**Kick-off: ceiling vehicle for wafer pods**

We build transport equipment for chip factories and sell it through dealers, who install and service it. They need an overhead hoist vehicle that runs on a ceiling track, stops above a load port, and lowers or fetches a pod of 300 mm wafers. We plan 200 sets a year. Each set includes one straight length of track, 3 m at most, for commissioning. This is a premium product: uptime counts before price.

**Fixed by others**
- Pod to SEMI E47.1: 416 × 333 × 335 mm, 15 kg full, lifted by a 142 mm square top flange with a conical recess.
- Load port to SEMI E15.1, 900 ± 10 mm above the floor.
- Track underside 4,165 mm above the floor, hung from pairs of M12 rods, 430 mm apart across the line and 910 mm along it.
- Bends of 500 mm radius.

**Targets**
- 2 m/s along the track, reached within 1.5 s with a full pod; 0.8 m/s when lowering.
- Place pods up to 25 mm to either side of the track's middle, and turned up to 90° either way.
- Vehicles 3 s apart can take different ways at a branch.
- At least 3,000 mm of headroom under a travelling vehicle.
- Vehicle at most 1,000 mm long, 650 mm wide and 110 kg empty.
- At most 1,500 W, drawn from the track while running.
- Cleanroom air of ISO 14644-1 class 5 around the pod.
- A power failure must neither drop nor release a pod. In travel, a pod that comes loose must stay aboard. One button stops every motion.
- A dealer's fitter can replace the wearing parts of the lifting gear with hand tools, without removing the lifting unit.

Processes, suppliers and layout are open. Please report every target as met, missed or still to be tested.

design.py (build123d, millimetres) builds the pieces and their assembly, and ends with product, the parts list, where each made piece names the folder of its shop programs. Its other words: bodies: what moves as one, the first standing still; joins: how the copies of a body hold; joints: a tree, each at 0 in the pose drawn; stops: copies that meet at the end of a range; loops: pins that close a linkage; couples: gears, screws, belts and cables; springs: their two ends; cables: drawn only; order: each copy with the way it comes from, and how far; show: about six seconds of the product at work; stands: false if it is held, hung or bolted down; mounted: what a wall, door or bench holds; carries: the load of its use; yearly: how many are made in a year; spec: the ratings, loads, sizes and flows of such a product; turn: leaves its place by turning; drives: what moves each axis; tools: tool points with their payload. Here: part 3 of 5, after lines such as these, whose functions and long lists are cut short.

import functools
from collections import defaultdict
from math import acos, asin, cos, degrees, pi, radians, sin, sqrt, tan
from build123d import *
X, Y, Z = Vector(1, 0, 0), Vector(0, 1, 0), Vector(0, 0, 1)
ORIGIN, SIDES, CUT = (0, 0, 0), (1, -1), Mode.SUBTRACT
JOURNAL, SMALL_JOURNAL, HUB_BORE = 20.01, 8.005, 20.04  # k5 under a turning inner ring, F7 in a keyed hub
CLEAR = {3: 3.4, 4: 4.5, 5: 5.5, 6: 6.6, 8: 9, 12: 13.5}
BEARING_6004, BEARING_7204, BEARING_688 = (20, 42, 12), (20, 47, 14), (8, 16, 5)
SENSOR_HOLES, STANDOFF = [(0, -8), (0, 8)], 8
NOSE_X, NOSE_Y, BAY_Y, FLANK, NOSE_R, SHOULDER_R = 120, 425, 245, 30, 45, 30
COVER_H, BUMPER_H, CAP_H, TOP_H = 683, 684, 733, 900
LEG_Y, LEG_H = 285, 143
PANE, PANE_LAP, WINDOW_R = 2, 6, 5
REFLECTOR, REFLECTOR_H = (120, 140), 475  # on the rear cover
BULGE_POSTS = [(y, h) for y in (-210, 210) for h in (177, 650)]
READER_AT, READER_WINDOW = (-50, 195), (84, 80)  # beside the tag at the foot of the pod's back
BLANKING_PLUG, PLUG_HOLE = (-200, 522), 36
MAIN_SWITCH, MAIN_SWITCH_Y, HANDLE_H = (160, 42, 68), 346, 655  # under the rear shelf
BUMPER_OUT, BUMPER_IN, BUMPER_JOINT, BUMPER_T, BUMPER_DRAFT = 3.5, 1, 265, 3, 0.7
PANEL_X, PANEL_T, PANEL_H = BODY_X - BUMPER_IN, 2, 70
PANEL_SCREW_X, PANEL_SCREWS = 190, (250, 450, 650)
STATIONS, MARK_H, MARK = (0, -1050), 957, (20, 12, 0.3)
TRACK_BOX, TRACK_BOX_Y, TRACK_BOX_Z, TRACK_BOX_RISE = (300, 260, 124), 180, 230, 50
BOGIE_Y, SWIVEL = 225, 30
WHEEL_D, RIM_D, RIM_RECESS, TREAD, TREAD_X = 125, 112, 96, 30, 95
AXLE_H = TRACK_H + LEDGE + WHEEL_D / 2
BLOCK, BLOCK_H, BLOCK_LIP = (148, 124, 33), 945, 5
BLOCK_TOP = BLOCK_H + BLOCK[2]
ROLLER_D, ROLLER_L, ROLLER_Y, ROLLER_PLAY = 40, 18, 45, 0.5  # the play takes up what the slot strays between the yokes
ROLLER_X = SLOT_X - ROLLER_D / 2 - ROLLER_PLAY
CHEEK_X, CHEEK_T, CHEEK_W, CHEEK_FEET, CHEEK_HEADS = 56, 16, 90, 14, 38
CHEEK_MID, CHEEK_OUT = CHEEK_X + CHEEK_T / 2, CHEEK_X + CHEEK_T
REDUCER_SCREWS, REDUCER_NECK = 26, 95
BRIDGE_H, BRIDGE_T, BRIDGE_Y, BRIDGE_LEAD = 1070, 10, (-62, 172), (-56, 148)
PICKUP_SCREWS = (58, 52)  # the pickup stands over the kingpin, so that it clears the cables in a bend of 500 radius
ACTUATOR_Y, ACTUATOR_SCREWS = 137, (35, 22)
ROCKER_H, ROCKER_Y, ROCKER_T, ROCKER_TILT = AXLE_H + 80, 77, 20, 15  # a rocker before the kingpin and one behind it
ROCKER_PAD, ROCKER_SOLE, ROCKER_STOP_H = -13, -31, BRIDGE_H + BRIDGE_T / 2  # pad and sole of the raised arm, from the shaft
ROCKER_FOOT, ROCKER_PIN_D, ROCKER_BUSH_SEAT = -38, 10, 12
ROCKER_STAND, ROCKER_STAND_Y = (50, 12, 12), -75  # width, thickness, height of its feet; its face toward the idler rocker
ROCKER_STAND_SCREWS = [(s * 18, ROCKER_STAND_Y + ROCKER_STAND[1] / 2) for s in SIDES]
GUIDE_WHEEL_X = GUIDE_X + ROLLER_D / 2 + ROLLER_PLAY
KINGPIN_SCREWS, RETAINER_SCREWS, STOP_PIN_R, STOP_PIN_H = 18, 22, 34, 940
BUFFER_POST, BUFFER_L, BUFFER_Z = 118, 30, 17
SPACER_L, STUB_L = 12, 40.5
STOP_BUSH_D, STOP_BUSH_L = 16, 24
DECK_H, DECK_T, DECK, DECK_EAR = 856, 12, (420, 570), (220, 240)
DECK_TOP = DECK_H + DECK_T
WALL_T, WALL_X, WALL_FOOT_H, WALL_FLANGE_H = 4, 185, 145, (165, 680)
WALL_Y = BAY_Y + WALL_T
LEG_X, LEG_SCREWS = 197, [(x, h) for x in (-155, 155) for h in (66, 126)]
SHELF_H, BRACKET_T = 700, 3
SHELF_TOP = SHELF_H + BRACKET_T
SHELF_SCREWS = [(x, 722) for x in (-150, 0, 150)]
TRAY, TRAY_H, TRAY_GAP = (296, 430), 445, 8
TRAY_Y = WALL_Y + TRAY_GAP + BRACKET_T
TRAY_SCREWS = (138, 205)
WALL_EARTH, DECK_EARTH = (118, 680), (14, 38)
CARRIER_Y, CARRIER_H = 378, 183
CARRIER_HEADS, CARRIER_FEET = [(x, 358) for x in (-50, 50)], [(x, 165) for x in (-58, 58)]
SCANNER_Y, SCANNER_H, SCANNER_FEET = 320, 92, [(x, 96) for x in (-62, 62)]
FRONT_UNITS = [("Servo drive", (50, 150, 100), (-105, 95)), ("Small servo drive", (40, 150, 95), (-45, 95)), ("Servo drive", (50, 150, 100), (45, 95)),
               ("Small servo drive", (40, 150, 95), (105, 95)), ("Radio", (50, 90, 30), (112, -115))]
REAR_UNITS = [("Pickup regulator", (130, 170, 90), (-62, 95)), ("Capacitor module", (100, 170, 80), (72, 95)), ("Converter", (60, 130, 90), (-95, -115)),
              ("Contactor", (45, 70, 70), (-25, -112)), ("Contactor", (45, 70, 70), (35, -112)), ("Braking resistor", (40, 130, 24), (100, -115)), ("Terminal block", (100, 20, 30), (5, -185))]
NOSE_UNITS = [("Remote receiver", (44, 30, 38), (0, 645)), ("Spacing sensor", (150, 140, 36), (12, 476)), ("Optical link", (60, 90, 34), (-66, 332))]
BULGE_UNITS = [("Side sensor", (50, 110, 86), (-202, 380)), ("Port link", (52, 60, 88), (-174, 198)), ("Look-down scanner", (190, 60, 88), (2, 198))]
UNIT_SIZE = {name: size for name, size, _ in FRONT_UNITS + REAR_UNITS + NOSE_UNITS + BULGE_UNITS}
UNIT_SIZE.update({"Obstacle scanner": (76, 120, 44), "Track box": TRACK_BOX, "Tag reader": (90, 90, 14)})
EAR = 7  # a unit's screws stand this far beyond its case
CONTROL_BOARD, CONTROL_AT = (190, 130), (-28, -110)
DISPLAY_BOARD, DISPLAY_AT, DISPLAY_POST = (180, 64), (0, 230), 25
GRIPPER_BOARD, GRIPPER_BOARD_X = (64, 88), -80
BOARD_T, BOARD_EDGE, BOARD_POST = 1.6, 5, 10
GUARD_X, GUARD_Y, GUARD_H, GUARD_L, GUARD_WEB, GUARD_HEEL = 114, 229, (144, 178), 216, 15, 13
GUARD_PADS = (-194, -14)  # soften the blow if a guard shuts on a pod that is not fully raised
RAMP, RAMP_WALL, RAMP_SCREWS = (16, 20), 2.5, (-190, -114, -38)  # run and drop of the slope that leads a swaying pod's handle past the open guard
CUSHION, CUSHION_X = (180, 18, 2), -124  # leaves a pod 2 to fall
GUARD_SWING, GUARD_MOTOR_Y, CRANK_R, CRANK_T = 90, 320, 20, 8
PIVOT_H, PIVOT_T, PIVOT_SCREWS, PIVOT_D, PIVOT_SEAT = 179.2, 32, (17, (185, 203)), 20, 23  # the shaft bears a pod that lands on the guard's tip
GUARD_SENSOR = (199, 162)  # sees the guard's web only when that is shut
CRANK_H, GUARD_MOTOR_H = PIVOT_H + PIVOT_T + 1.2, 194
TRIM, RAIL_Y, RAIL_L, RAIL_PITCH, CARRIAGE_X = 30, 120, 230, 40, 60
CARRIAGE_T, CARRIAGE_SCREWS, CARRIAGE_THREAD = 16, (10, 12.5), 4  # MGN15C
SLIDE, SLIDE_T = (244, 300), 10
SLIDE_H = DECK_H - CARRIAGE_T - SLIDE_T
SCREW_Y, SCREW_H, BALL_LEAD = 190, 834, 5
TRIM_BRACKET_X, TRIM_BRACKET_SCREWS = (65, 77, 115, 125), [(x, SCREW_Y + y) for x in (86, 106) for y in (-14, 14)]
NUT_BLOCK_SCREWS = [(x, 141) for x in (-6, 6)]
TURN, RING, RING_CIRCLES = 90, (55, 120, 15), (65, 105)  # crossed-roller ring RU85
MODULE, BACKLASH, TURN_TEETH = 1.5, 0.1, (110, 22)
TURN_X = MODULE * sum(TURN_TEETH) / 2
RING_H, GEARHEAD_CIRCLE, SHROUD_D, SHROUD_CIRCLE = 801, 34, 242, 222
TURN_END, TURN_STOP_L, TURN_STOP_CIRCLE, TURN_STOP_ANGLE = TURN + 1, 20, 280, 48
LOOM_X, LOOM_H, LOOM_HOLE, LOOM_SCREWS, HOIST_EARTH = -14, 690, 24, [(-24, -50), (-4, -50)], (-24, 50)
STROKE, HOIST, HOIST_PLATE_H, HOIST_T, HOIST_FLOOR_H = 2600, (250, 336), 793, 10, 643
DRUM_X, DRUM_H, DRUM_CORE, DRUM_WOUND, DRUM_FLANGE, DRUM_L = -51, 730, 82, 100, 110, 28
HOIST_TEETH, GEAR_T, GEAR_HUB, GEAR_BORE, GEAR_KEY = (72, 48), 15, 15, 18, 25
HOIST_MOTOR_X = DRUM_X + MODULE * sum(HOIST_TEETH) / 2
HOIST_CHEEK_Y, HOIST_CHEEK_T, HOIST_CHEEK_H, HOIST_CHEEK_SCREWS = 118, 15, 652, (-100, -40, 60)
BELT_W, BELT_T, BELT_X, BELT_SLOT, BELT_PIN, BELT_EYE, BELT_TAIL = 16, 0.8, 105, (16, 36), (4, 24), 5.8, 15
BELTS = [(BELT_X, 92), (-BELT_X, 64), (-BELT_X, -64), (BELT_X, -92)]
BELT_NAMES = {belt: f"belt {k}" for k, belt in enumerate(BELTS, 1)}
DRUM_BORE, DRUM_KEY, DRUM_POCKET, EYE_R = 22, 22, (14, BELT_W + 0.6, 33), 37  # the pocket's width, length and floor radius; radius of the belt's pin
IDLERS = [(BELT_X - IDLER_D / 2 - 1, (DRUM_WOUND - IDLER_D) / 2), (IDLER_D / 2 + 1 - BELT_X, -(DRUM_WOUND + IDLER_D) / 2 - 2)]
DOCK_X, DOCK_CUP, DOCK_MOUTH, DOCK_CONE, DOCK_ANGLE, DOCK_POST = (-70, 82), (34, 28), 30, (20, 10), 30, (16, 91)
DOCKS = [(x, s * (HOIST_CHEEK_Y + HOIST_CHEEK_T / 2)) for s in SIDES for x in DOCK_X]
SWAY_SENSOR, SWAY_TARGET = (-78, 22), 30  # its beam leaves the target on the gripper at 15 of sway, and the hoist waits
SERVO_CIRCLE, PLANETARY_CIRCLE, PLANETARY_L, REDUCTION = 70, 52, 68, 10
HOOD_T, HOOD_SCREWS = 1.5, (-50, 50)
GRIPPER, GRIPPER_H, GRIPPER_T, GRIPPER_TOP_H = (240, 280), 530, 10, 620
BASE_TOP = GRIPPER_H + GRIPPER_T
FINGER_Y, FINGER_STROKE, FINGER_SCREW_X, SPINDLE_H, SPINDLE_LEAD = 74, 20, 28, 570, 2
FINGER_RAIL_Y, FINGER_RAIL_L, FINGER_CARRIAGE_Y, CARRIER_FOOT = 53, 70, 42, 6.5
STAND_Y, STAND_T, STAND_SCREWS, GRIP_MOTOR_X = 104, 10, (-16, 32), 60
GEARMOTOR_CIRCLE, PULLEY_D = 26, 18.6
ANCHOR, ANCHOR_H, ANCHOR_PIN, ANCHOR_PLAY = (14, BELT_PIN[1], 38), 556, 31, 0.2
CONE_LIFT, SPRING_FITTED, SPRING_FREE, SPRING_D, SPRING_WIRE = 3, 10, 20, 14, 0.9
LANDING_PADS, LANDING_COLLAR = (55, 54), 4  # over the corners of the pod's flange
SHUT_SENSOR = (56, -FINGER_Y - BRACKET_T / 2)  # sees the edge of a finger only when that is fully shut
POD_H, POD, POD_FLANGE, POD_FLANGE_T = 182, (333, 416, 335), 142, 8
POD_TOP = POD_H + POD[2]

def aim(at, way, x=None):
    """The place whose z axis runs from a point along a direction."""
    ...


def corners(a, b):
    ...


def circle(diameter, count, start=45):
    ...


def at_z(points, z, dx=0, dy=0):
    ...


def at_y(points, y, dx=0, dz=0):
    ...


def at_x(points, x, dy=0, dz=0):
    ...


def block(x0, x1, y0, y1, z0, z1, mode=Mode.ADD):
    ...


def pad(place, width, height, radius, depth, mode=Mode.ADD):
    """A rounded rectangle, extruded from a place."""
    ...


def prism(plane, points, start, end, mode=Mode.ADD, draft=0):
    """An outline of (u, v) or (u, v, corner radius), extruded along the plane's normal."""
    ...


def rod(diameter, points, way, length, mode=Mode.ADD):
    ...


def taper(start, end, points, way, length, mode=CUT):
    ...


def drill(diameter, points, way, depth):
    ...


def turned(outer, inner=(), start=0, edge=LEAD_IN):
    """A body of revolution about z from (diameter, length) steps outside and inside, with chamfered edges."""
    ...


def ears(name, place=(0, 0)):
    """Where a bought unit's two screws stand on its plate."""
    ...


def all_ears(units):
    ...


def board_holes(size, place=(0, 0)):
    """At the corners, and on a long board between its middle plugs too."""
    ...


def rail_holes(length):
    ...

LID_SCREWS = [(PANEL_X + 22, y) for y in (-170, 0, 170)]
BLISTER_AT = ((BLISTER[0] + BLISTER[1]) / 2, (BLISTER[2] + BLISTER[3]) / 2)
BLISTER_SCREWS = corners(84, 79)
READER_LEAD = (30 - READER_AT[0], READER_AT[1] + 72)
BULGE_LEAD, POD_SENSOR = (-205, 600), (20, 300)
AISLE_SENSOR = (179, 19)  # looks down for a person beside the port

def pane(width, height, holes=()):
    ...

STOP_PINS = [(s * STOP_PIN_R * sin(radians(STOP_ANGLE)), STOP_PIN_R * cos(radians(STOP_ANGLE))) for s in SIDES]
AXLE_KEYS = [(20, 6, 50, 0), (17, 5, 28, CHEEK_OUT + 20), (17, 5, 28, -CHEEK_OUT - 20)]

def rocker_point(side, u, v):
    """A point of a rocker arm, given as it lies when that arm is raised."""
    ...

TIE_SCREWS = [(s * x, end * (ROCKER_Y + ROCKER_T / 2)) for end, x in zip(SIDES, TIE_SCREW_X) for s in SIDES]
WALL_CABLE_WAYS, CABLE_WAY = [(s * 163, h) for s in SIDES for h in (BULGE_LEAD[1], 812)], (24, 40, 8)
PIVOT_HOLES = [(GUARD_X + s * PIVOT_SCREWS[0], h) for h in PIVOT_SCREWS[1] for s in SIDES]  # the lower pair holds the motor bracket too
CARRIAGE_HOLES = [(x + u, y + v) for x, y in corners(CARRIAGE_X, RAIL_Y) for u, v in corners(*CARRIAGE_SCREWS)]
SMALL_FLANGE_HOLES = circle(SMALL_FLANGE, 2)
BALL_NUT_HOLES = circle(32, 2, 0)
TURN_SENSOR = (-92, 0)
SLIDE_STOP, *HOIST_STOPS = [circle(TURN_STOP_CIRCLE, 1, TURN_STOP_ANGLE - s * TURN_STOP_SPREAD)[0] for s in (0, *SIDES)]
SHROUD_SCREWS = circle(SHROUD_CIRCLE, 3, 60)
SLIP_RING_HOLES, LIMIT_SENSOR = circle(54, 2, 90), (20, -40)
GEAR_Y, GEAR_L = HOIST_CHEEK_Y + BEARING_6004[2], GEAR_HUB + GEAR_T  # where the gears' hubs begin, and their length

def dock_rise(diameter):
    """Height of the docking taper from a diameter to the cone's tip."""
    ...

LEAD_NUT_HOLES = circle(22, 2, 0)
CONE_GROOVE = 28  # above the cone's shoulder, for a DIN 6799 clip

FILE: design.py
def make_spindle():
    with BuildPart() as spindle:
        turned([(SMALL_JOURNAL, 7), (10, 2 * STAND_Y), (SMALL_JOURNAL, 24)], start=-STAND_Y - 7, edge=0.2)
    return spindle.part


def make_lead_nut():
    with BuildPart() as nut:
        pad(Pos(0, 0, -5), 30, 14, 3, 5)
        rod(13.9, [ORIGIN], Z, 12)
        drill(10.1, [(0, 0, -5)], Z, 17)
        drill(3, at_z(LEAD_NUT_HOLES, 0), -Z, 5)
    return nut.part


def make_pulley():
    with BuildPart() as pulley:
        turned([(22, 4), (PULLEY_D, 7), (22, 1)], [(8, 12)], edge=0)
    return pulley.part


def make_toothed_belt():
    with BuildPart() as belt:
        with BuildSketch():
            SlotCenterToCenter(GRIP_MOTOR_X, PULLEY_D + 2.4)
            SlotCenterToCenter(GRIP_MOTOR_X, PULLEY_D, mode=CUT)
        extrude(amount=6)
    return belt.part


def make_wound_belt():
    with BuildPart() as belt:
        turned([(DRUM_WOUND, BELT_W)], [(DRUM_CORE, BELT_W)], -BELT_W / 2, 0)
        block(-DRUM_CORE / 2 - 1, -EYE_R, -BELT_T / 2, BELT_T / 2, -BELT_W / 2, BELT_W / 2)
        rod(BELT_EYE, [(-EYE_R, 0, -BELT_W / 2)], Z, BELT_W)
        drill(BELT_PIN[0] + 0.1, [(-EYE_R, 0, -BELT_W / 2)], Z, BELT_W)
    return belt.part


def make_belt_end():
    """The origin lies in the eye."""
    with BuildPart() as end:
        block(-1, 1, -BELT_W / 2, BELT_W / 2, 0, BELT_TAIL)
        rod(BELT_EYE, [(0, -BELT_W / 2, 0)], Y, BELT_W)
        drill(BELT_PIN[0] + 0.1, [(0, -BELT_W / 2, 0)], Y, BELT_W)
    return end.part


def make_dock_cone():
    with BuildPart() as cone:
        turned([(6, 10), (DOCK_CONE[0], 2)], start=-10, edge=0)
        taper(*DOCK_CONE, [(0, 0, 2)], Z, dock_rise(DOCK_CONE[0]), Mode.ADD)
    return cone.part


def make_landing_switch():
    """The origin lies on the collar that seats under the base."""
    with BuildPart() as switch:
        prism(Plane.XY, circle(13 / cos(radians(30)), 6, 0), -LANDING_COLLAR, 0)
        rod(8, [ORIGIN], Z, 20)
        drill(4.1, [(0, 0, -LANDING_COLLAR)], Z, 18)
    return switch.part


def make_landing_pad():
    sole = POD_TOP - GRIPPER_H
    with BuildPart() as plunger:
        turned([(12, -sole - LANDING_COLLAR - CONE_LIFT), (4, 17)], start=sole)
    return plunger.part


def make_main_switch():
    width, depth, height = MAIN_SWITCH
    with BuildPart() as switch:
        pad(Pos(0, MAIN_SWITCH_Y + depth / 2, SHELF_H - height), width, depth, 3, height)
        rod(6, [(0, MAIN_SWITCH_Y + depth, HANDLE_H)], Y, NOSE_Y - MAIN_SWITCH_Y - depth - 4)
        drill(4, at_z(CARRIER_HEADS, SHELF_H), -Z, 8)
    return switch.part


def make_switch_handle():
    with BuildPart() as handle:
        turned([(22, 12), (44, 5)], start=-12)
        pad(Pos(), 40, 12, 5, 16)
        drill(6.2, [(0, 0, -12)], Z, 10)
    return handle.part


def make_unit(name, fins=0, lenses=()):
    """A cased unit on two ears, with cooling slots or lenses in its face."""
    width, height, depth = UNIT_SIZE[name]
    with BuildPart() as unit:
        pad(Pos(), width, height, 3, depth)
        chamfer(unit.edges().group_by(Axis.Z)[-1], 1.5)
        pad(Pos(), 20, height + 4 * EAR - 2, 3, 2)
        drill(CLEAR[4], at_z(ears(name), 0), Z, 2)
        if fins:
            with Locations((0, 0, depth)), GridLocations(width / (fins + 1), 0, fins, 1):
                Box(3, height - 24, 16, mode=CUT)
        for x, y, diameter in lenses:
            drill(diameter, [(x, y, depth)], -Z, 2)
    return unit.part


def make_tag_reader():
    """Its antenna stands through the side panel's window, into the bay."""
    with BuildPart() as reader:
        add(make_unit("Tag reader"))
        pad(aim(ORIGIN, -Z), READER_WINDOW[0] - 6, READER_WINDOW[1] - 6, WINDOW_R, PANEL_T + 6)
    return reader.part


def make_track_box():
    height, length, depth = TRACK_BOX
    with BuildPart() as case:
        pad(aim((TRACK_BOX_RISE, -length / 2, depth / 2), Y), height, depth, 25, length)
        pad(Pos(), 20, length + 4 * EAR - 2, 3, 2)
        drill(CLEAR[4], at_z(ears("Track box"), 0), Z, 2)
    return case.part


def make_obstacle_scanner():
    _, height, depth = UNIT_SIZE["Obstacle scanner"]
    with BuildPart() as scanner:
        add(make_unit("Obstacle scanner"))
        rod(56, [(0, 4 - height / 2, depth - 6), (0, 8, depth - 6)], Y, height / 2 - 10)
        rod(48, [(0, -10, depth - 6)], Y, 20)
    return scanner.part


def make_photo_sensor(sight=Y, width=12, depth=10):
    """Its lens lies in the middle of the side toward which it looks."""
    with BuildPart() as sensor:
        pad(Pos(), 24, width, 1.5, depth)
        drill(5, [(sight.X * 12, sight.Y * width / 2, (1 + sight.Z) * depth / 2)], -sight, 0.5)
        drill(CLEAR[3], [(s * 8, 0, 0) for s in SIDES], Z, depth)
        drill(6, [(s * 8, 0, 10) for s in SIDES], Z, depth)
    return sensor.part


def make_foil(length, width, thickness=MARK[2]):
    with BuildPart() as foil:
        pad(Pos(), length, width, 1, thickness)
    return foil.part


def make_reflector():
    return pane(*REFLECTOR)


def make_stop_button():
    with BuildPart() as button:
        turned([(20, 36), (22, 12), (30, 4), (18, 5), (40, 12)], start=-48, edge=0)
        fillet(button.edges().sort_by(Axis.Z)[-1], 7)
    return button.part


def make_pod():
    """The door lies at -x, the tag at the foot of the round back; the origin lies under the wafers' centre."""
    depth, width, height = POD
    plan = [(-depth / 2, -195, 12), (-110, -195, 20), (-90, -178, 20), (depth / 2, -178, 150), (depth / 2, 178, 150), (-90, 178, 20), (-110, 195, 20), (-depth / 2, 195, 12)]
    with BuildPart() as pod:
        prism(Plane.XY, plan, 0, height - 27)
        fillet(pod.edges().group_by(Axis.Z)[-1], 10)
        pad(aim((0, -width / 2, 190), Y), 70, 120, 20, width)
        pad(Pos(0, 0, height - 28), 90, 90, 10, 24)
        pad(Pos(0, 0, height - POD_FLANGE_T), POD_FLANGE, POD_FLANGE, 10, POD_FLANGE_T)
        taper(34, 12, [(0, 0, height)], -Z, 11)
        for s in SIDES:
            pad(aim((0, s * width / 2, 190), Y * -s), 44, 94, 10, 26, CUT)
        pad(aim((-depth / 2, 0, 150), X), 350, 270, 15, 3, CUT)
    return pod.part


# Assembly: each bench lays its copies down in the order in which they are fitted. Screws in metal go in with a locking patch.

PLACES, BODIES = defaultdict(list), defaultdict(list, track=[])
JOINS, JOINTS, COUPLES, DRIVES, STOPS, LOOPS = [], [], [], [], [], []
ENDS = {"front": Rot(0, 0, 180), "rear": Pos()}
RED_LAMPS = {"Obstacle scanner": Pos(0, -45, 38) * Rot(0, 50, 0) * Pos(0, 0, 28), "Port link": aim((-26, -19, 80), -X)}  # each on its unit


class Bench:
    """A sub-assembly, described in its own frame."""

    def __init__(self, name, frame=Pos()):
        self.name, self.frame, self.steps = name, frame, []

    def aside(self, name):
        return Bench(f"{self.name} {name}", self.frame)

    def point(self, at):
        return [round(v, 4) for v in (self.frame * Pos(Vector(at))).position]

    def way(self, way):
        return [round(a - b, 4) for a, b in zip(self.point(way), self.point(ORIGIN))]

    def unit(self, parts, way, travel=80, **how):
        """Fits (piece, body, place) copies in one step, from a direction."""
        names = []
        for piece, body, place in parts:
            PLACES[piece].append(self.frame * place)
            names.append(f"{piece}-{len(PLACES[piece])}")
            BODIES[body].append(names[-1])
        self.steps.append({"put": names, **({"from": self.way(way), "travel": travel} if way else {}), **how})
        return names

    def put(self, piece, body, place, way=Z, travel=80, join=None, **how):
        names = self.unit([(piece, body, p) for p in (place if isinstance(place, list) else [place])], way, travel, **how)
        JOINS.extend([name, *join] for name in names if join)
        return names[0]

    def screws(self, size, body, points, way, kind="Cap", reach=12):
        """Screws whose heads bear at the points and whose shanks point along the way."""
        return self.put(f"{kind} screw {size}", body, [aim(p, -way) for p in points], -way, int(size.split("x")[1]) + reach)

    def bearing(self, size, housing, shaft, place, way, pressed_in):
        outer, inner = self.unit([(f"Outer ring {size}", housing, place), (f"Inner ring {size}", shaft, place)], way, 50)
        JOINS.append([outer, pressed_in, "press"])
        return inner

    def take(self, other, way, travel=120, dip=0):
        """Fits a sub-assembly; with a dip it comes in that much lower and is lifted home."""
        how = {"path": [[0, 0, -dip], self.way(way * travel)]} if dip else {"from": self.way(way), "travel": travel}
        self.steps += [{"group": other.name, "steps": other.steps}, {"put": ["@" + other.name], **how}]

    def cased(self, units, body, plate, size="M4x8"):
        """Bought units, each on two screws, on the plate whose face is the given place."""
        out = Plane(plate).z_dir
        for name, _, at in units:
            place = plate * Pos(*at)
            self.unit([(name, body, place)] + ([(f"{name} lamp", body, place * RED_LAMPS[name])] if name in RED_LAMPS else []), out, 120)
        self.screws(size, body, [(plate * Pos(x, y, 2)).position for x, y in all_ears(units)], -out)

    def clinch(self, size, sheet, points, way):
        """Nuts pressed into the face of a sheet that looks along the way."""
        self.put(f"Clinch nut M{size}", "frame", [aim(p, way) for p in points], way, 20, join=(sheet, "press"))

    def nutted(self, piece, points, side, way, travel):
        """A sheet piece that gets its M4 clinch nuts before it is fitted."""
        bench = self.aside(piece.lower())
        bench.clinch(4, bench.put(piece, "frame", Pos()), points, side)
        self.take(bench, way, travel)

    def earth(self, at, way, size="M4x8", body="frame", lead=-X):
        self.put("Earth lug", body, aim(at, way, lead), way, 120)
        self.screws(size, body, [Vector(at) + way], -way, reach=120)

    def bay_sensor(self, sheet, side, at):
        """Looks across the bay from a side wall, on standoffs that are flush outside."""
        y, inward = side * at[0], X * -side
        self.put("Standoff", "frame", [aim(p, inward) for p in at_x(SENSOR_HOLES, side * PANEL_X, y, at[1])], -inward, 20, join=(sheet, "press"))
        self.sensor("frame", aim((side * (PANEL_X - STANDOFF), y, at[1]), inward, Z), piece="Face sensor")

    def sensor(self, body, place, size="M3x16", piece="Photo sensor"):
        out = Plane(place).z_dir
        self.put(piece, body, place, out, 30)
        self.screws(size, body, [(place * Pos(s * 8, 0, 10)).position for s in SIDES], -out)

    def joint(self, name, kind, on, at, axis, moves=None, **more):
        JOINTS.append({"name": name, "type": kind, "on": on, "moves": moves or name, "at": self.point(at), "axis": self.way(axis), **more})

    def roller(self, name, on, at, way):
        """A guide roller that stands from a face along the way, and turns once its play is taken up."""
        self.unit([("Roller core", on, aim(at, way)), ("Roller tyre", name, aim(at, way))], way, 40)
        self.screws("M8x30", on, [Vector(at) + way * ROLLER_L], -way)
        self.joint(name, "hinge", on, at, way)

    def end_screw(self, body, at, way):
        self.put("End washer", body, aim(at, way), way, 40)
        self.screws("M6x16", body, [Vector(at) + way * BRACKET_T], -way, "Button")


def drive(joint, by, rated, peak, speed, brake=False):
    DRIVES.append({"joint": joint, "by": by, "rated": rated, "peak": peak, "speed": speed, "brake": brake})


def rolls_on_track(joint, tyre, side):
    COUPLES.append({"follows": joint, "drive": "travel", "between": [f"Track half-{1 if side > 0 else 2}", tyre], "friction": True})

def key_place(shaft, diameter, width, z):
    return shaft * Pos(diameter / 2 - width / 2 - 0.5, 0, z)


def fit_servo(bench, body, rotor, place, hub):
    """A 400 W servo on its reducer's flange."""
    way = Plane(place).z_dir
    parts = bench.unit([("Servo stator", body, place), ("Servo rotor", rotor, place), ("Servo brake", body, place), ("Servo encoder", body, place)], -way)
    bench.screws("M5x16", body, [(place * Pos(x, y, -8)).position for x, y in circle(SERVO_CIRCLE, 4)], way)
    bench.joint(rotor, "hinge", body, place.position, way)
    JOINS.append([hub, parts[1], "clamp"])
    return parts[:2]


def cheek_place(side):
    return aim((side * CHEEK_X, 0, AXLE_H), X * side, Y * side)


def build_drive_axle(bogie):
    """One solid axle: in a bend the guide rail holds the vehicle up on its inner wheels, and the outer ones run unloaded."""
    bench, axle = bogie.aside("axle"), aim((0, 0, AXLE_H), X)
    motor = aim((0, -REDUCER_NECK, AXLE_H), Y)
    shaft = bench.put("Drive axle", "drive axle", axle)
    bench.put("Key 6x50", "drive axle", key_place(axle, 20, 6, 0), Y)
    _, output, hub = bench.unit([("Bevel case", bogie.name, Pos(0, 0, AXLE_H)), ("Bevel output", "drive axle", axle), ("Bevel input", "travel rotor", motor)], X, 200)
    # The tyres grip 250 N: the amplifier holds the motor to 230 N of its 540, and the spring brake gives 205 N
    drive("travel", fit_servo(bench, bogie.name, "travel rotor", motor, hub), 180, 540, 2000, True)
    for s in SIDES:
        cheek = bench.aside(f"cheek {s + 2}")
        plate = cheek.put("Drive cheek", bogie.name, cheek_place(s))
        JOINS.append([cheek.bearing("6004", bogie.name, "drive axle", aim((s * CHEEK_OUT, 0, AXLE_H), X * -s), X * s, plate), shaft, "press"])
        bench.take(cheek, X * s)
    bench.screws("M5x20", bogie.name, at_x(corners(REDUCER_SCREWS, REDUCER_SCREWS), CHEEK_OUT - 5.5, dz=AXLE_H), -X)
    for s, (diameter, width, _, z) in zip(SIDES, AXLE_KEYS[1:]):
        bench.put("Key 5x28", "drive axle", key_place(axle, diameter, width, z), Y)
        wheel = bench.aside(f"wheel {s + 2}")
        rim = wheel.put("Drive hub", "drive axle", aim((s * CHEEK_OUT, 0, AXLE_H), X * s))
        tyre = wheel.put("Tyre", "drive axle", aim((s * TREAD_X, 0, AXLE_H), X * s), X * s, join=(rim, "overmould"))
        bench.take(wheel, X * s)
        bench.end_screw("drive axle", (s * (CHEEK_OUT + STUB_L + 0.5), 0, AXLE_H), X * s)
    bench.joint("drive axle", "hinge", bogie.name, (0, 0, AXLE_H), X)
    rolls_on_track("drive axle", tyre, 1)
    COUPLES.append({"follows": "travel rotor", "drive": "drive axle", "ratio": REDUCTION, "between": [hub, output], "unit": True})
    return bench


def build_idler_axle(bogie):
    bench = bogie.aside("axle")
    bench.put("Idler axle", bogie.name, aim((0, 0, AXLE_H), X))
    for s, name in zip(SIDES, ("right idler", "left idler")):
        out = X * s
        along = lambda spacers: aim((s * (CHEEK_OUT + spacers * SPACER_L), 0, AXLE_H), out)
        bench.put("Idler cheek", bogie.name, cheek_place(s), out, 120)
        bench.put("Spacer", bogie.name, along(0), out)
        wheel = bench.aside(name)
        rim = wheel.put("Idler hub", name, along(1))
        tyre = wheel.put("Tyre", name, aim((s * TREAD_X, 0, AXLE_H), out), out, join=(rim, "overmould"))
        wheel.bearing("6004", name, bogie.name, along(1), -out, rim)
        wheel.put("Spacer", bogie.name, along(2), out)
        wheel.bearing("6004", name, bogie.name, along(3), out, rim)
        bench.take(wheel, out)
        bench.end_screw(bogie.name, along(4).position, out)
        bench.joint(name, "hinge", bogie.name, along(2).position, X)
        rolls_on_track(name, tyre, s)
    return bench


def build_bridge(bogie, end):
    """Two guide wheels a side span the side rollers, so the bogie stays square where a branch leaves it one ledge."""
    bench, top = bogie.aside("bridge"), BRIDGE_H + BRIDGE_T
    body, rocker, hand = bogie.name, f"{end} rocker", 1 if end == "rear" else -1
    tilted = Pos(0, 0, ROCKER_H) * Rot(0, -hand * ROCKER_TILT, 0)
    up = Plane(tilted).z_dir

    def fit_lever(arm, piece, y, way, first):
        place = Plane(tilted * aim((0, y, 0), Y, -X))
        lever = arm.put(piece, rocker, place.location, way)
        for k, s in enumerate(SIDES, first):
            foot, head = (place.from_local_coords(rocker_point(s, GUIDE_WHEEL_X, ROCKER_PAD + rise) + Z * (ROCKER_T / 2)) for rise in (0, 1))
            arm.roller(f"{end} guide wheel {k}", rocker, foot, head - foot)
        return lever

    bench.put("Bridge", body, Pos(0, 0, BRIDGE_H))
    bench.put("Rocker stand", body, Pos(0, 0, top))
    bench.screws("M5x20", body, at_z(ROCKER_STAND_SCREWS, top + ROCKER_STAND[2]), -Z)
    stop = bench.put("Stop bush", body, aim((0, ROCKER_STAND_Y, ROCKER_STOP_H), -Y), -Y)
    bench.screws("M6x35", body, [(0, ROCKER_STAND_Y - STOP_BUSH_L, ROCKER_STOP_H)], Y)
    driven, face = bench.aside("rocker"), aim((0, ACTUATOR_Y - 35, 0), -Y)
    drive(rocker, driven.unit([("Rocker actuator", body, Pos(0, 0, ROCKER_H) * face), ("Rocker actuator shaft", rocker, tilted * face * Rot(0, 0, 90))], Z), 1.2, 2, 100)
    fit_lever(driven, "Rocker", ROCKER_Y, -Y, 1)
    driven.screws("M5x10", rocker, [Vector(0, ROCKER_Y + ROCKER_T / 2, ROCKER_H) + up * 14.5], -up, "Set")
    bench.take(driven, Z)
    bench.screws("M5x12", body, at_z(corners(*ACTUATOR_SCREWS), top + 5, dy=ACTUATOR_Y), -Z)
    idler, faces = bench.aside("idler rocker"), (-ROCKER_Y, -ROCKER_Y - ROCKER_T)
    lever = fit_lever(idler, "Idler rocker", faces[1], Z, 3)
    for s, y in zip(SIDES, faces):
        idler.put("Rocker bush", rocker, aim((0, y, ROCKER_H), Y * -s), Y * s, join=(lever, "press"))
    bench.take(idler, -Y)
    bench.put("Rocker pin", body, aim((0, ROCKER_STAND_Y, ROCKER_H), -Y), -Y)
    tie = tilted * Pos(0, 0, ROCKER_FOOT - BRACKET_T)
    bench.put("Rocker tie", rocker, tie, -up)
    bench.screws("M4x10", rocker, [(tie * Pos(x, y)).position for x, y in TIE_SCREWS], up, "Button")
    bench.joint(rocker, "hinge", body, (0, ROCKER_Y, ROCKER_H), Y * hand, range=[0, 2 * ROCKER_TILT])
    STOPS.extend({"joint": rocker, "at": at, "between": [lever, stop]} for at in (0, 2 * ROCKER_TILT))
    return bench


def build_bogie(end):
    bench = Bench(f"{end} bogie", ENDS[end] * Pos(0, BOGIE_Y, 0))
    body = bench.name
    bogie = bench.put("Bogie block", body, Pos(0, 0, BLOCK_H))
    pins = [bench.put("Stop pin", body, Pos(x, y, BLOCK_H - 8), -Z, join=(bogie, "press")) for x, y in STOP_PINS]
    bench.put("Dowel 5x16", body, [Pos(s * CHEEK_MID, 0, BLOCK_TOP - 8) for s in SIDES], join=(bogie, "press"))
    for k in range(2):
        bench.bearing("7204", body, "frame", Pos(0, 0, BLOCK_H + BLOCK_LIP + k * BEARING_7204[2]), Z, bogie)
    bench.put("Bearing retainer", body, Pos(0, 0, BLOCK_TOP))
    bench.screws("M4x10", body, at_z(corners(RETAINER_SCREWS, RETAINER_SCREWS), BLOCK_TOP + BRACKET_T), -Z)
    hanger = bench.aside("kingpin")
    kingpin = hanger.put("Kingpin", "frame", Pos(0, 0, DECK_TOP))
    finger = hanger.put("Swivel pin", "frame", aim((0, 4, STOP_PIN_H), Y), Y, join=(kingpin, "glue"))
    bench.take(hanger, -Z)
    bench.put("Locknut", "frame", Pos(0, 0, BLOCK_TOP))
    bench.take(build_drive_axle(bench) if end == "front" else build_idler_axle(bench), Z)
    bench.screws("M6x40", body, at_z(corners(CHEEK_MID, CHEEK_FEET), BLOCK_H + 6.5), Z)
    for k, (x, y) in enumerate(corners(ROLLER_X, ROLLER_Y), 1):
        bench.roller(f"{end} roller {k}", body, (x, y, BLOCK_H), -Z)
    # The front bogie stops on the station marks; the rear one reads its place from the code tape across the slot
    bench.sensor(body, aim((0, -BLOCK[1] / 2, MARK_H), -Y, Z), piece="Photo sensor" if end == "front" else "Code reader")
    nose = Vector(0, BLOCK[1] / 2, BLOCK_H + BUFFER_Z)
    bench.put("Stud", body, aim(nose + Y * 14, Y), Y)
    bench.put("Buffer post", body, aim(nose, Y), Y)
    buffer = bench.put("Buffer", body, aim(nose + Y * BUFFER_POST, Y), Y)
    top = BRIDGE_H + BRIDGE_T
    bench.take(build_bridge(bench, end), Z)
    bench.screws("M6x12", body, at_z(corners(CHEEK_MID, CHEEK_HEADS), top - 6.5), -Z)
    bench.put("Pickup", body, Pos(0, 0, top))
    bench.screws("M5x16", body, at_z(corners(*PICKUP_SCREWS), top + 6), -Z, "Button")  # low heads pass the guide rail of a bend
    # The swivel is passive: the track steers it through the side rollers
    bench.joint(f"{end} swivel", "hinge", "frame", (0, 0, BLOCK_TOP - BEARING_7204[2]), Z, body, range=[-SWIVEL, SWIVEL])
    STOPS.extend({"joint": f"{end} swivel", "at": s * SWIVEL, "between": [pin, finger]} for s, pin in zip(SIDES, pins))
    STOPS.append({"joint": "travel", "at": TRAVEL[end == "rear"], "between": [buffer, f"Striker-{1 if end == 'front' else 2}"]})
    return bench


def build_winch():
    bench, shaft = Bench("winch"), aim((DRUM_X, 0, DRUM_H), Y)
    along = lambda y: shaft * Pos(0, 0, y)
    spindle = bench.put("Drum shaft", "drums", shaft)
    cheeks = {}
    for s, piece in zip(SIDES, ("Slip ring cheek", "Gear cheek")):
        cheek = cheeks[s] = bench.aside(piece.lower())
        plate = cheek.put(piece, "hoist", Pos(0, s * HOIST_CHEEK_Y, DRUM_H))
        JOINS.append([cheek.bearing("6004", "hoist", "drums", aim((DRUM_X, s * HOIST_CHEEK_Y, DRUM_H), Y * s), Y * -s, plate), spindle, "press"])  # clearance C3, for both rings are pressed
        for x, z in IDLERS:
            name, pin = f"belt idler {len(PLACES['Belt idler']) + 1}", aim((x, s * HOIST_CHEEK_Y, DRUM_H + z), Y * -s)
            cheek.put("Belt idler", name, pin * Pos(0, 0, 0.2), Y * -s)
            cheek.put("Idler pin", "hoist", pin, Y * -s, 100)
            cheek.end_screw("hoist", pin.position + Y * (s * HOIST_CHEEK_T), Y * s)
            cheek.joint(name, "hinge", "hoist", pin.position, Y)
    face = aim((HOIST_MOTOR_X, -HOIST_CHEEK_Y, DRUM_H), -Y)
    motor, pinion = face * Pos(0, 0, -PLANETARY_L) * Rot(0, 0, 180), face * Rot(0, 0, 180 / HOIST_TEETH[1])
    _, output, hub = cheeks[-1].unit([("Planetary case", "hoist", face), ("Planetary output", "hoist pinion", pinion), ("Planetary input", "hoist rotor", motor)], Y)
    cheeks[-1].screws("M5x25", "hoist", at_y(circle(PLANETARY_CIRCLE, 4), -HOIST_CHEEK_Y - HOIST_CHEEK_T, HOIST_MOTOR_X, DRUM_H), Y)
    drive("drums", fit_servo(cheeks[-1], "hoist", "hoist rotor", motor, hub), 17, 50, 1200, True)
    cheeks[1].sensor("hoist", aim((LIMIT_SENSOR[0], HOIST_CHEEK_Y, DRUM_H + LIMIT_SENSOR[1]), -Y, -X))
    # The +x belts leave the top of their coils and the -x belts the bottom. Their drums are keyed half a turn apart,
    # so all four coils always hold the same length and pay out alike, and the gripper stays level.
    for x, y in sorted(BELTS, key=lambda belt: abs(belt[1])):
        out, place = Y * (y / abs(y)), along(y) * Rot(0, 0, 180 * (x < 0))
        bench.put(f"Key 6x{DRUM_KEY}", "drums", key_place(place, DRUM_BORE, 6, 0), X * (x / BELT_X), 30)
        drum = bench.put("Drum", "drums", place, out, 140)
        coil = bench.put("Wound belt", "drums", place, None, join=(drum, "linked"), in_place="wound")
        bench.put("Belt pin", "drums", place * Pos(-EYE_R, 0, -BELT_PIN[1] / 2), out, 40, join=(drum, "press"))
        bench.joint(BELT_NAMES[x, y], "cord", "hoist", (x, y, HOIST_FLOOR_H), -Z, range=[0, STROKE])
        COUPLES.append({"follows": BELT_NAMES[x, y], "drive": "drums", "ratio": PAY_OUT, "drum": coil})
    for s in SIDES:
        bench.put("Drum spacer", "drums", aim((DRUM_X, s * HOIST_CHEEK_Y, DRUM_H), Y * -s), Y * s)
        bench.take(cheeks[s], Y * s, 300)
    bench.put(f"Key 6x{GEAR_KEY}", "drums", key_place(shaft, GEAR_BORE, 6, -GEAR_Y - GEAR_L / 2), None, path=[[4, 0, 0], [0, -40, 0]])
    bench.put("Drum gear", "drums", aim((DRUM_X, -GEAR_Y, DRUM_H), -Y), -Y)
    bench.put("Hoist pinion", "hoist pinion", pinion * Pos(0, 0, GEAR_Y - HOIST_CHEEK_Y), -Y)
    for body, x in (("drums", DRUM_X), ("hoist pinion", HOIST_MOTOR_X)):
        bench.end_screw(body, (x, -GEAR_Y - GEAR_L, DRUM_H), -Y)
    outside = HOIST_CHEEK_Y + HOIST_CHEEK_T
    _, rotor = bench.unit([("Slip ring", "hoist", along(outside)), ("Slip ring rotor", "drums", along(outside))], Y)
    JOINS.append([rotor, spindle, "press"])
    bench.screws("M4x10", "hoist", at_y(SLIP_RING_HOLES, outside + 3, DRUM_X, DRUM_H), -Y)
    bench.put("Dock cup", "hoist", [Pos(*p) for p in at_z(DOCKS, HOIST_CHEEK_H - DOCK_CUP[1])], -Z)
    bench.screws("M5x16", "hoist", at_z(DOCKS, HOIST_CHEEK_H - 4), Z)
    bench.joint("drums", "hinge", "hoist", shaft.position, Y, range=[0, STROKE / PAY_OUT])
    bench.joint("hoist pinion", "hinge", "hoist", face.position, -Y)
    COUPLES.extend([{"follows": "hoist pinion", "drive": "drums", "ratio": HOIST_TEETH[0] / HOIST_TEETH[1], "between": ["Hoist pinion-1", "Drum gear-1"]},
                    {"follows": "hoist rotor", "drive": "hoist pinion", "ratio": REDUCTION, "between": [hub, output], "unit": True}])
    return bench


def build_slide():
    bench, axis = Bench("slide"), aim((0, SCREW_Y, SCREW_H), X)
    along = lambda x: axis * Pos(0, 0, x)
    x0, _, _, x3 = TRIM_BRACKET_X
    bench.put("Slide plate", "slide", Pos(0, 0, SLIDE_H))
    for y in (RAIL_Y, -RAIL_Y):
        bench.unit([("Trim rail", "frame", aim((0, y, DECK_H), -Z))] + [("Trim carriage", "slide", aim((s * CARRIAGE_X, y, DECK_H), -Z)) for s in SIDES], Z)
    bench.screws("M3x10", "slide", at_z(CARRIAGE_HOLES, SLIDE_H + 3.5), Z)
    bench.sensor("slide", aim((*TURN_SENSOR, SLIDE_H), -Z, Y), piece="Face sensor")
    bench.put("Nut block", "slide", Pos(0, SCREW_Y, SCREW_H))
    bench.screws("M4x16", "slide", at_z(NUT_BLOCK_SCREWS, SLIDE_H + SLIDE_T + 8), -Z)
    screw, nut = bench.unit([("Ball screw", "trim screw", axis), ("Ball nut", "slide", axis)], X, 180)
    bench.screws("M4x16", "slide", at_x(BALL_NUT_HOLES, 20, SCREW_Y, SCREW_H), -X)
    head = bench.aside("drive")
    head.put("Trim bracket", "frame", Pos(0, SCREW_Y, SCREW_H))
    _, sleeve = head.unit([("Support housing", "frame", along(x0)), ("Support sleeve", "trim screw", along(x0 - 7))], -X)
    head.screws("M4x16", "frame", at_x(SMALL_FLANGE_HOLES, x0 - 7, SCREW_Y, SCREW_H), X)
    coupling, flange = head.put("Coupling", "trim screw", along(x3 - 40), -Z), aim((x3, SCREW_Y, SCREW_H), -X, Z)
    motor = head.unit([("Trim stator", "frame", flange), ("Trim rotor", "trim screw", flange)], X)
    head.screws("M4x12", "frame", at_x(SMALL_FLANGE_HOLES, x3 + 5, SCREW_Y, SCREW_H), -X)
    bench.take(head, X)
    JOINS.extend([[coupling, screw, "clamp"], [coupling, motor[1], "clamp"], [sleeve, screw, "press"]])
    bench.joint("trim", "slide", "frame", (0, 0, DECK_H - 7), X, "slide", range=[-TRIM, TRIM])
    bench.joint("trim screw", "hinge", "frame", along(x0).position, X)
    COUPLES.append({"follows": "trim screw", "drive": "trim", "ratio": -360 / BALL_LEAD, "between": [screw, nut], "unit": True})
    drive("trim", motor, 150, 450, 100)
    return bench


def fit_turn_stop(bench, body, at, way):
    stop = bench.put("Turn stop", body, aim(at, way), way)
    bench.screws("M6x30", body, [Vector(at) + way * TURN_STOP_L], -way, "Button")
    return stop


def build_stage():
    """Hoist, turn ring and slide, as they go under the deck."""
    bench, top = Bench("stage"), HOIST_PLATE_H + HOIST_T
    bench.put("Hoist plate", "hoist", Pos(0, 0, HOIST_PLATE_H))
    face = Pos(TURN_X, 0, HOIST_PLATE_H)
    pinion = face * Rot(0, 0, 180 / TURN_TEETH[1])
    drive("turn", bench.unit([("Turn motor", "hoist", face), ("Turn motor shaft", "turn pinion", pinion)], -Z), 6, 18, 60)
    bench.screws("M4x16", "hoist", at_z(circle(GEARHEAD_CIRCLE, 4), top, TURN_X), -Z)
    bench.put("Turn pinion", "turn pinion", pinion * Pos(0, 0, HOIST_T + 1.5))
    bench.screws("M4x8", "turn pinion", [(pinion * Pos(12.5, 0, HOIST_T + 8.5)).position], -Plane(pinion).x_dir, "Set")
    bracket = bench.put("Loom bracket", "hoist", Pos(), -Z)
    bench.screws("M4x8", "hoist", at_z(LOOM_SCREWS, HOIST_PLATE_H - PANEL_T), Z, reach=120)
    bench.put("Loom grommet", "hoist", Pos(LOOM_X, 0, LOOM_H - PANEL_T), -Z, 30, join=(bracket, "snap"))
    bench.earth((*HOIST_EARTH, HOIST_PLATE_H), -Z, body="hoist", lead=-Y)
    bench.sensor("hoist", aim((*SWAY_SENSOR, HOIST_PLATE_H), -Z, Y), piece="Sway sensor")
    bench.take(build_winch(), -Z, 200)
    bench.screws("M5x16", "hoist", [(x, s * (HOIST_CHEEK_Y + HOIST_CHEEK_T / 2), top - 5.5) for s in SIDES for x in HOIST_CHEEK_SCREWS], -Z)
    bench.unit([("Turn outer race", "hoist", Pos(0, 0, RING_H)), ("Turn inner race", "slide", Pos(0, 0, RING_H))], Z)
    bench.screws("M5x16", "hoist", at_z(circle(RING_CIRCLES[1], 4), RING_H + RING[2] - 5.5), -Z)
    bench.put("Turn gear", "slide", Pos(0, 0, RING_H + RING[2]))
    bench.put("Turn shroud", "hoist", Pos(0, 0, top))
    bench.screws("M4x10", "hoist", at_z(SHROUD_SCREWS, top + BRACKET_T), -Z)
    # Just past either end of the turn, a soft stop on the hoist plate meets the one under the slide and spares the cables
    slide = build_slide()
    fixed = fit_turn_stop(slide, "slide", (*SLIDE_STOP, SLIDE_H), -Z)
    for s, at in zip(SIDES, at_z(HOIST_STOPS, top)):
        STOPS.append({"joint": "turn", "at": s * TURN_END, "between": [fit_turn_stop(bench, "hoist", at, Z), fixed]})
    bench.take(slide, Z)
    bench.screws("M5x30", "slide", at_z(circle(RING_CIRCLES[0], 4), SLIDE_H + SLIDE_T - 5.5), -Z)
    bench.put("Ring grommet", "slide", Pos(0, 0, SLIDE_H + 3), join=("Slide plate-1", "press"))
    bench.put("Hoist cover", "hoist", Pos(0, 0, HOIST_FLOOR_H), -Z, 200)
    for s in SIDES:
        bench.screws("M4x8", "hoist", [(s * (HOIST[0] / 2 + HOOD_T), y, top - 5) for y in HOOD_SCREWS], X * -s, "Button")
    # The pod turns only below the bay, and beyond 25 degrees only with the trim centred
    bench.joint("turn", "hinge", "slide", (0, 0, RING_H + RING[2] / 2), Z, "hoist", range=[-TURN, TURN], after={"drums": 700 / PAY_OUT})
    bench.joint("turn pinion", "hinge", "hoist", face.position, Z)
    COUPLES.append({"follows": "turn pinion", "drive": "turn", "ratio": TURN_TEETH[0] / TURN_TEETH[1], "between": ["Turn pinion-1", "Turn gear-1"]})
    return bench


def build_gripper():
    bench, axis = Bench("gripper"), aim((0, 0, SPINDLE_H), Y)
    sides = [(1, "rear finger", Pos()), (-1, "front finger", Rot(0, 0, 180))]
    base = bench.put("Gripper base", "gripper", Pos(0, 0, GRIPPER_H))
    bench.put("Cone bush", "gripper", Pos(0, 0, BASE_TOP), join=(base, "press"))
    shoulder = GRIPPER_H - CONE_LIFT
    bench.put("Cone spring", "gripper", Pos(0, 0, shoulder), -Z)
    cone = bench.put("Centre cone", "cone", Pos(0, 0, shoulder), -Z)
    bench.put("Clip", "cone", Pos(0, 0, shoulder + CONE_GROOVE + 0.05), -X, 30, join=(cone, "snap"))
    bench.joint("cone", "slide", "gripper", (0, 0, BASE_TOP), Z, range=[0, CONE_LIFT])  # without a pod it drops 6 further, onto its clip
    for s in SIDES:
        bench.unit([("Finger rail", "gripper", aim((0, s * FINGER_RAIL_Y, BASE_TOP), Z, Y)), ("Finger carriage", sides[s < 0][1], aim((0, s * FINGER_CARRIAGE_Y, BASE_TOP), Z, Y))], Z)
        bench.screws("M4x10", "gripper", [(0, s * FINGER_RAIL_Y + y, GRIPPER_H + 4.5) for y in rail_holes(FINGER_RAIL_L)], Z)
    jaws = bench.aside("jaws")
    spindle, *nuts = jaws.unit([("Spindle", "spindle", axis)] + [("Lead nut", body, aim((0, s * (FINGER_Y - 12), SPINDLE_H), Y * s)) for s, body, _ in sides], Z)
    for s, body, turn in sides:
        jaws.put("Finger carrier", body, turn * Pos(0, FINGER_Y, SPINDLE_H), Y * s, 140)
        jaws.screws("M3x16", body, at_y(LEAD_NUT_HOLES, s * FINGER_Y, dz=SPINDLE_H), Y * -s)
    bench.take(jaws, Z)
    for s, body, turn in sides:
        bench.screws("M3x10", body, at_z(corners(*CARRIAGE_SCREWS[::-1]), BASE_TOP + CARRIAGE_T + CARRIER_FOOT, dy=s * FINGER_CARRIAGE_Y), -Z)
        bench.put("Finger", body, turn * Pos(0, FINGER_Y, SPINDLE_H), -Z)
        bench.screws("M5x12", body, [(k * FINGER_SCREW_X, s * (FINGER_Y + BRACKET_T), SPINDLE_H) for k in SIDES], Y * -s)
        bench.joint(body, "slide", "gripper", (0, s * FINGER_CARRIAGE_Y, BASE_TOP + 7), Y * s, range=[0, FINGER_STROKE])
        stand = bench.aside(f"stand {s + 2}")
        plate = stand.put("Spindle stand", "gripper", turn * Pos(0, STAND_Y, SPINDLE_H))
        JOINS.append([stand.bearing("688", "gripper", "spindle", aim((0, s * STAND_Y, SPINDLE_H), Y * s), Y * -s, plate), spindle, "press"])
        if s > 0:
            face = aim((GRIP_MOTOR_X, STAND_Y, SPINDLE_H), Y)
            motor = stand.unit([("Grip motor", "gripper", face), ("Grip motor shaft", "grip shaft", face)], -Y)
            stand.screws("M3x12", "gripper", at_y(circle(GEARMOTOR_CIRCLE, 2, 0), STAND_Y + STAND_T - 3.5, GRIP_MOTOR_X, SPINDLE_H), -Y)
        bench.take(stand, Y * s)
        bench.screws("M4x16", "gripper", [(s * x, s * (STAND_Y + STAND_T / 2), GRIPPER_H + 4.5) for x in STAND_SCREWS], Z)
    pulley_y = STAND_Y + STAND_T + 2
    pulleys = [bench.put("Pulley", body, aim((x, pulley_y, SPINDLE_H), Y), Y, join=(shaft, "clamp")) for body, x, shaft in (("grip shaft", GRIP_MOTOR_X, motor[1]), ("spindle", 0, spindle))]
    belt = bench.put("Toothed belt", "gripper", aim((GRIP_MOTOR_X / 2, pulley_y + 4.5, SPINDLE_H), Y), None, in_place="wound")
    bench.sensor("gripper", aim((*SHUT_SENSOR, BASE_TOP), Z, Y))
    # Four sprung pads press the carried flange on to the fingers. The landed gripper stands on their collars, and only then are all four contacts shut.
    for k, at in enumerate(at_z(corners(*LANDING_PADS), GRIPPER_H), 1):
        bench.unit([("Landing switch", "gripper", Pos(*at)), ("Landing pad", f"landing pad {k}", Pos(*at))], -Z, 40)
        bench.joint(f"landing pad {k}", "slide", "gripper", at, Z, range=[0, CONE_LIFT])
    fit_board(bench, "Gripper board", GRIPPER_BOARD, "gripper", Pos(GRIPPER_BOARD_X, 0, BASE_TOP))
    for (x, y), body in BELT_NAMES.items():
        bench.screws("M6x40", body, [(x, y, GRIPPER_H)], Z, "Hex")
        bench.put("Keeper nut", body, Pos(x, y, BASE_TOP + ANCHOR_PLAY))
        bench.put("Levelling nut", body, aim((x, y, ANCHOR_H), -Z))
        clevis, eye = bench.aside(f"{body} anchor"), Vector(x, y, ANCHOR_H + ANCHOR_PIN)
        anchor = clevis.put("Belt anchor", body, Pos(x, y, ANCHOR_H))
        end = clevis.put("Belt end", body, Pos(eye))
        JOINS.append([end, clevis.put("Belt pin", body, aim(eye - Y * (BELT_PIN[1] / 2), Y), Y, 40, join=(anchor, "press")), "linked"])
        bench.take(clevis, Z)
    # The gripper hangs on the heads of the four levelling screws, which swivel so that no belt is held twisted
    heads = at_z(BELTS, GRIPPER_H + GRIPPER_T / 2)
    bench.joint("gripper", "hinge", BELT_NAMES[BELTS[0]], heads[0], Z)
    LOOPS.extend({"between": ["gripper", BELT_NAMES[x, y]], "at": [x, y, z], "axis": [0, 0, 1]} for x, y, z in heads[1:])
    bench.put("Dock post", "gripper", [Pos(*p) for p in at_z(DOCKS, BASE_TOP)])
    bench.screws("M6x20", "gripper", at_z(DOCKS, GRIPPER_H), Z)
    cover = bench.put("Gripper cover", "gripper", aim((0, 0, GRIPPER_TOP_H), -Z), Z, 120)
    bench.put("Sway target", "gripper", Pos(*SWAY_SENSOR, GRIPPER_TOP_H), join=(cover, "glue"))
    # For travel the hoist draws the four cones 0.3 into their cups, and its brake holds them there
    bench.put("Dock cone", "gripper", [Pos(*p) for p in at_z(DOCKS, BASE_TOP + DOCK_POST[1])])
    for s in SIDES:
        bench.screws("M4x8", "gripper", [(s * (GRIPPER[0] / 2 + HOOD_T), y, GRIPPER_H + 5) for y in HOOD_SCREWS], X * -s, "Button")
    bench.put("Pod", "gripper", Pos(0, 0, POD_H) * Rot(0, 0, 180), -Z, aside={copy: [0, s * FINGER_STROKE, 0] for s, body, _ in sides for copy in BODIES[body]})
    bench.joint("spindle", "hinge", "gripper", axis.position, Y)
    bench.joint("grip shaft", "hinge", "gripper", face.position, Y)
    COUPLES.extend([{"follows": "spindle", "drive": "rear finger", "ratio": -360 / SPINDLE_LEAD, "between": [spindle, nuts[0]], "unit": True},
                    {"follows": "front finger", "drive": "spindle", "ratio": -SPINDLE_LEAD / 360, "between": [nuts[1], spindle], "unit": True},
                    {"follows": "grip shaft", "drive": "spindle", "between": pulleys, "belt": belt}])
    drive("rear finger", motor, 50, 150, 40)
    return bench


def fit_board(bench, piece, size, body, plate, post=BOARD_POST):
    out = Plane(plate).z_dir
    bench.put(f"Board post {post}", body, [plate * Pos(x, y) for x, y in board_holes(size)], out, 40)
    bench.put(piece, body, plate * Pos(0, 0, post), out)
    bench.screws("M3x6", body, [(plate * Pos(x, y, post + BOARD_T)).position for x, y in board_holes(size)], -out)


def fit_guard(bench, end):
    guard, crank, link = (f"{end} {name}" for name in ("guard", "crank", "link"))
    lever = lambda y, h=CRANK_H: Pos(GUARD_X, y, h) * Rot(0, 0, 180 - GUARD_SWING / 2)
    pin = lambda y: (lever(y) * Pos(-CRANK_R, 0, CRANK_T)).position

    def fit_crank(on, body, y):
        on.put("Crank", body, lever(y), Z, 30)
        on.screws("M4x6", body, [(lever(y) * Pos(9.5, 0, CRANK_T / 2)).position], -Plane(lever(y)).x_dir, "Set")

    arm, pivot = bench.aside("guard"), bench.aside("pivot")
    bar = arm.put("Guard", guard, Pos(GUARD_X, GUARD_Y, GUARD_H[0]))
    shaft = arm.put("Guard shaft", guard, lever(GUARD_Y, GUARD_H[0] - 2), Z, 120, join=(bar, "weld"))  # TIG, under each flange
    arm.put("Guard pad", guard, [aim((GUARD_X + x, GUARD_Y - GUARD_WEB, GUARD_H[1] - 18), Y) for x in GUARD_PADS], -Y, join=(bar, "glue"))
    arm.put("Guard ramp", guard, Pos(GUARD_X, GUARD_Y, GUARD_H[0]), -Z)
    arm.put("Tapping screw", guard, [Pos(GUARD_X + x, GUARD_Y, GUARD_H[0] + PANEL_T) for x in RAMP_SCREWS])
    arm.put("Guard cushion", guard, Pos(GUARD_X + CUSHION_X, GUARD_Y, GUARD_H[1]), join=(bar, "glue"))
    housing = pivot.put("Pivot block", "frame", Pos(GUARD_X, GUARD_Y, PIVOT_H))
    for h, way in ((PIVOT_H, Z), (PIVOT_H + PIVOT_T, -Z)):
        pivot.put("Pivot bush", "frame", aim((GUARD_X, GUARD_Y, h), way), -way, join=(housing, "press"))
    arm.take(pivot, Z)
    fit_crank(arm, guard, GUARD_Y)
    arm.put("Clip", guard, Pos(GUARD_X, GUARD_Y, CRANK_H + CRANK_T + 0.05), -X, 30, join=(shaft, "snap"))
    bench.take(arm, -Y)
    bench.put("Motor bracket", "frame", Pos(), Y, 120)
    bench.screws("M5x16", "frame", at_y(PIVOT_HOLES[:2], WALL_Y + PANEL_T) + at_y(PIVOT_HOLES[2:], WALL_Y), -Y)
    motor = bench.unit([("Guard motor", "frame", Pos(GUARD_X, GUARD_MOTOR_Y, GUARD_MOTOR_H)), ("Guard motor shaft", crank, lever(GUARD_MOTOR_Y, GUARD_MOTOR_H))], -Z, 200)
    bench.screws("M3x8", "frame", at_z(circle(GEARMOTOR_CIRCLE, 2, 0), GUARD_MOTOR_H + PANEL_T, GUARD_X, GUARD_MOTOR_Y), -Z)
    fit_crank(bench, crank, GUARD_MOTOR_Y)
    bench.put("Guard link", link, Pos(pin(GUARD_Y) + Z * 0.2), Y, 160)
    for body, y in ((guard, GUARD_Y), (crank, GUARD_MOTOR_Y)):
        bench.put("Link pin", body, Pos(pin(y)), Z, 30)
    bench.joint(crank, "hinge", "frame", lever(GUARD_MOTOR_Y).position, Z, range=[0, GUARD_SWING])
    bench.joint(guard, "hinge", "frame", (GUARD_X, GUARD_Y, PIVOT_H + PIVOT_T / 2), Z)
    bench.joint(link, "hinge", crank, pin(GUARD_MOTOR_Y) + Z * 2, Z)
    LOOPS.append({"between": [link, guard], "at": bench.point(pin(GUARD_Y) + Z * 2), "axis": [0, 0, 1]})
    drive(crank, motor, 1, 2.5, 180)


def build_end(end):
    bench, front = Bench(f"{end} end", ENDS[end]), end == "front"
    wall = bench.put("End frame", "frame", Pos())
    bench.clinch(5, wall, at_y(LEG_SCREWS, LEG_Y - 0.5 + WALL_T), Y)
    bench.clinch(5, wall, at_y(corners(*TRAY_SCREWS), BAY_Y, dz=TRAY_H) + at_y(SHELF_SCREWS, BAY_Y), -Y)
    if front:
        bench.put("Slot grommet", "frame", [aim(p, -Y) for p in at_y(WALL_CABLE_WAYS, WALL_Y)], Y, 30)
    leg = bench.aside("leg")
    sheet = leg.put("Leg plate", "frame", aim((0, LEG_Y - 0.5, 0), -Y))
    leg.clinch(3, sheet, at_y(SENSOR_HOLES, LEG_Y - 0.5 - PANEL_T, *AISLE_SENSOR), -Y)
    bench.take(leg, -Y)
    bench.screws("M5x8", "frame", at_y(LEG_SCREWS, LEG_Y - 0.5 - PANEL_T), Y, "Button")
    fit_guard(bench, end)
    bench.earth(*at_y([WALL_EARTH], WALL_Y), Y, "M4x6")
    plate, face = bench.aside("tray"), aim((0, TRAY_Y, TRAY_H), Y, -X)
    units, sheet = FRONT_UNITS if front else REAR_UNITS, plate.put("Control tray" if front else "Power tray", "frame", face * Pos(0, 0, -BRACKET_T))
    plate.clinch(4, sheet, [(face * Pos(x, y, -BRACKET_T)).position for x, y in all_ears(units)], -Y)
    plate.cased(units, "frame", face)
    if front:
        fit_board(plate, "Control board", CONTROL_BOARD, "frame", face * Pos(*CONTROL_AT))
    else:
        bench.sensor("frame", aim((AISLE_SENSOR[0], LEG_Y - 0.5, AISLE_SENSOR[1]), Y, Z), "M3x14", "Aisle sensor")
    bench.put("Tray spacer", "frame", [aim(p, Y) for p in at_y(corners(*TRAY_SCREWS), WALL_Y, dz=TRAY_H)], Y, 120)
    bench.take(plate, Y)
    bench.screws("M5x18", "frame", at_y(corners(*TRAY_SCREWS), TRAY_Y, dz=TRAY_H), -Y)
    return bench


def fit_nose_sensors(vehicle):
    bench, face = Bench("nose sensors"), aim((0, -CARRIER_Y, 0), -Y)
    sheet = bench.put("Sensor carrier", "frame", Pos())
    bench.clinch(4, sheet, at_y(all_ears(NOSE_UNITS), BRACKET_T - CARRIER_Y), Y)
    bench.clinch(4, sheet, [(x, -y, SHELF_H - BRACKET_T) for x, y in CARRIER_HEADS], -Z)
    bench.cased(NOSE_UNITS, "frame", face)
    fit_board(bench, "Display board", DISPLAY_BOARD, "frame", face * Pos(*DISPLAY_AT), DISPLAY_POST)
    vehicle.take(bench, -Y, 200, dip=2.5)
    vehicle.screws("M4x8", "frame", [(x, -y, SHELF_TOP) for x, y in CARRIER_HEADS], -Z)
    vehicle.screws("M4x8", "frame", at_y(CARRIER_FEET, -WALL_Y - BRACKET_T), Y, "Button")
    vehicle.nutted("Scanner bracket", at_y(ears("Obstacle scanner"), PANEL_T - SCANNER_Y, dz=SCANNER_H), Y, -Y, 150)
    vehicle.screws("M3x5", "frame", at_y(SCANNER_FEET, 0.5 - LEG_Y - WALL_T - PANEL_T), Y)
    vehicle.cased([("Obstacle scanner", None, (0, SCANNER_H))], "frame", aim((0, -SCANNER_Y, 0), -Y))

def fit_sides(vehicle):
    plain, face = Bench("plain side"), aim((-PANEL_X, *BLISTER_AT), -X, -Y)
    sheet = plain.put("Side panel", "frame", Rot(0, 0, 180))
    plain.clinch(4, sheet, at_x(ears("Tag reader"), PANEL_T - PANEL_X, *READER_AT), X)
    plain.put("Blanking plug", "frame", aim((-PANEL_X, *BLANKING_PLUG), X), -X, 30)
    plain.put("Grommet 16", "frame", aim((-PANEL_X, -READER_LEAD[0], READER_LEAD[1]), X), -X, 30)
    plain.bay_sensor(sheet, -1, GUARD_SENSOR)
    plain.cased([("Tag reader", None, (0, 0))], "frame", aim((-PANEL_X, *READER_AT), -X, -Y))
    plain.put("Blister", "frame", face, -X)
    plain.put("Tapping screw", "frame", [aim(p, X) for p in at_x(BLISTER_SCREWS, PANEL_T - PANEL_X, *BLISTER_AT)], X, 30)
    vehicle.take(plain, -X)
    bulge = Bench("bulge side")
    sheet = bulge.put("Bulge plate", "frame", Pos())
    bulge.clinch(4, sheet, at_x(all_ears(BULGE_UNITS), PANEL_X - PANEL_T), -X)
    bulge.clinch(4, sheet, at_z(LID_SCREWS, CAP_H - BUMPER_T - PANEL_T), -Z)
    for at in (GUARD_SENSOR, POD_SENSOR):
        bulge.bay_sensor(sheet, 1, at)
    bulge.put("Grommet 36", "frame", aim((PANEL_X, *BULGE_LEAD), -X), X, 60)
    bulge.cased(BULGE_UNITS, "frame", aim((PANEL_X, 0, 0), X))
    bulge.put("Bulge post", "frame", [aim(p, X) for p in at_x(BULGE_POSTS, PANEL_X)], X)
    bulge.screws("M4x10", "frame", at_x(BULGE_POSTS, PANEL_X - PANEL_T), X)
    vehicle.take(bulge, X)
    for end in SIDES:
        vehicle.screws("M4x6", "frame", [(s * PANEL_SCREW_X, end * (BAY_Y - PANEL_T), h) for s in SIDES for h in PANEL_SCREWS], Y * end, "Button")
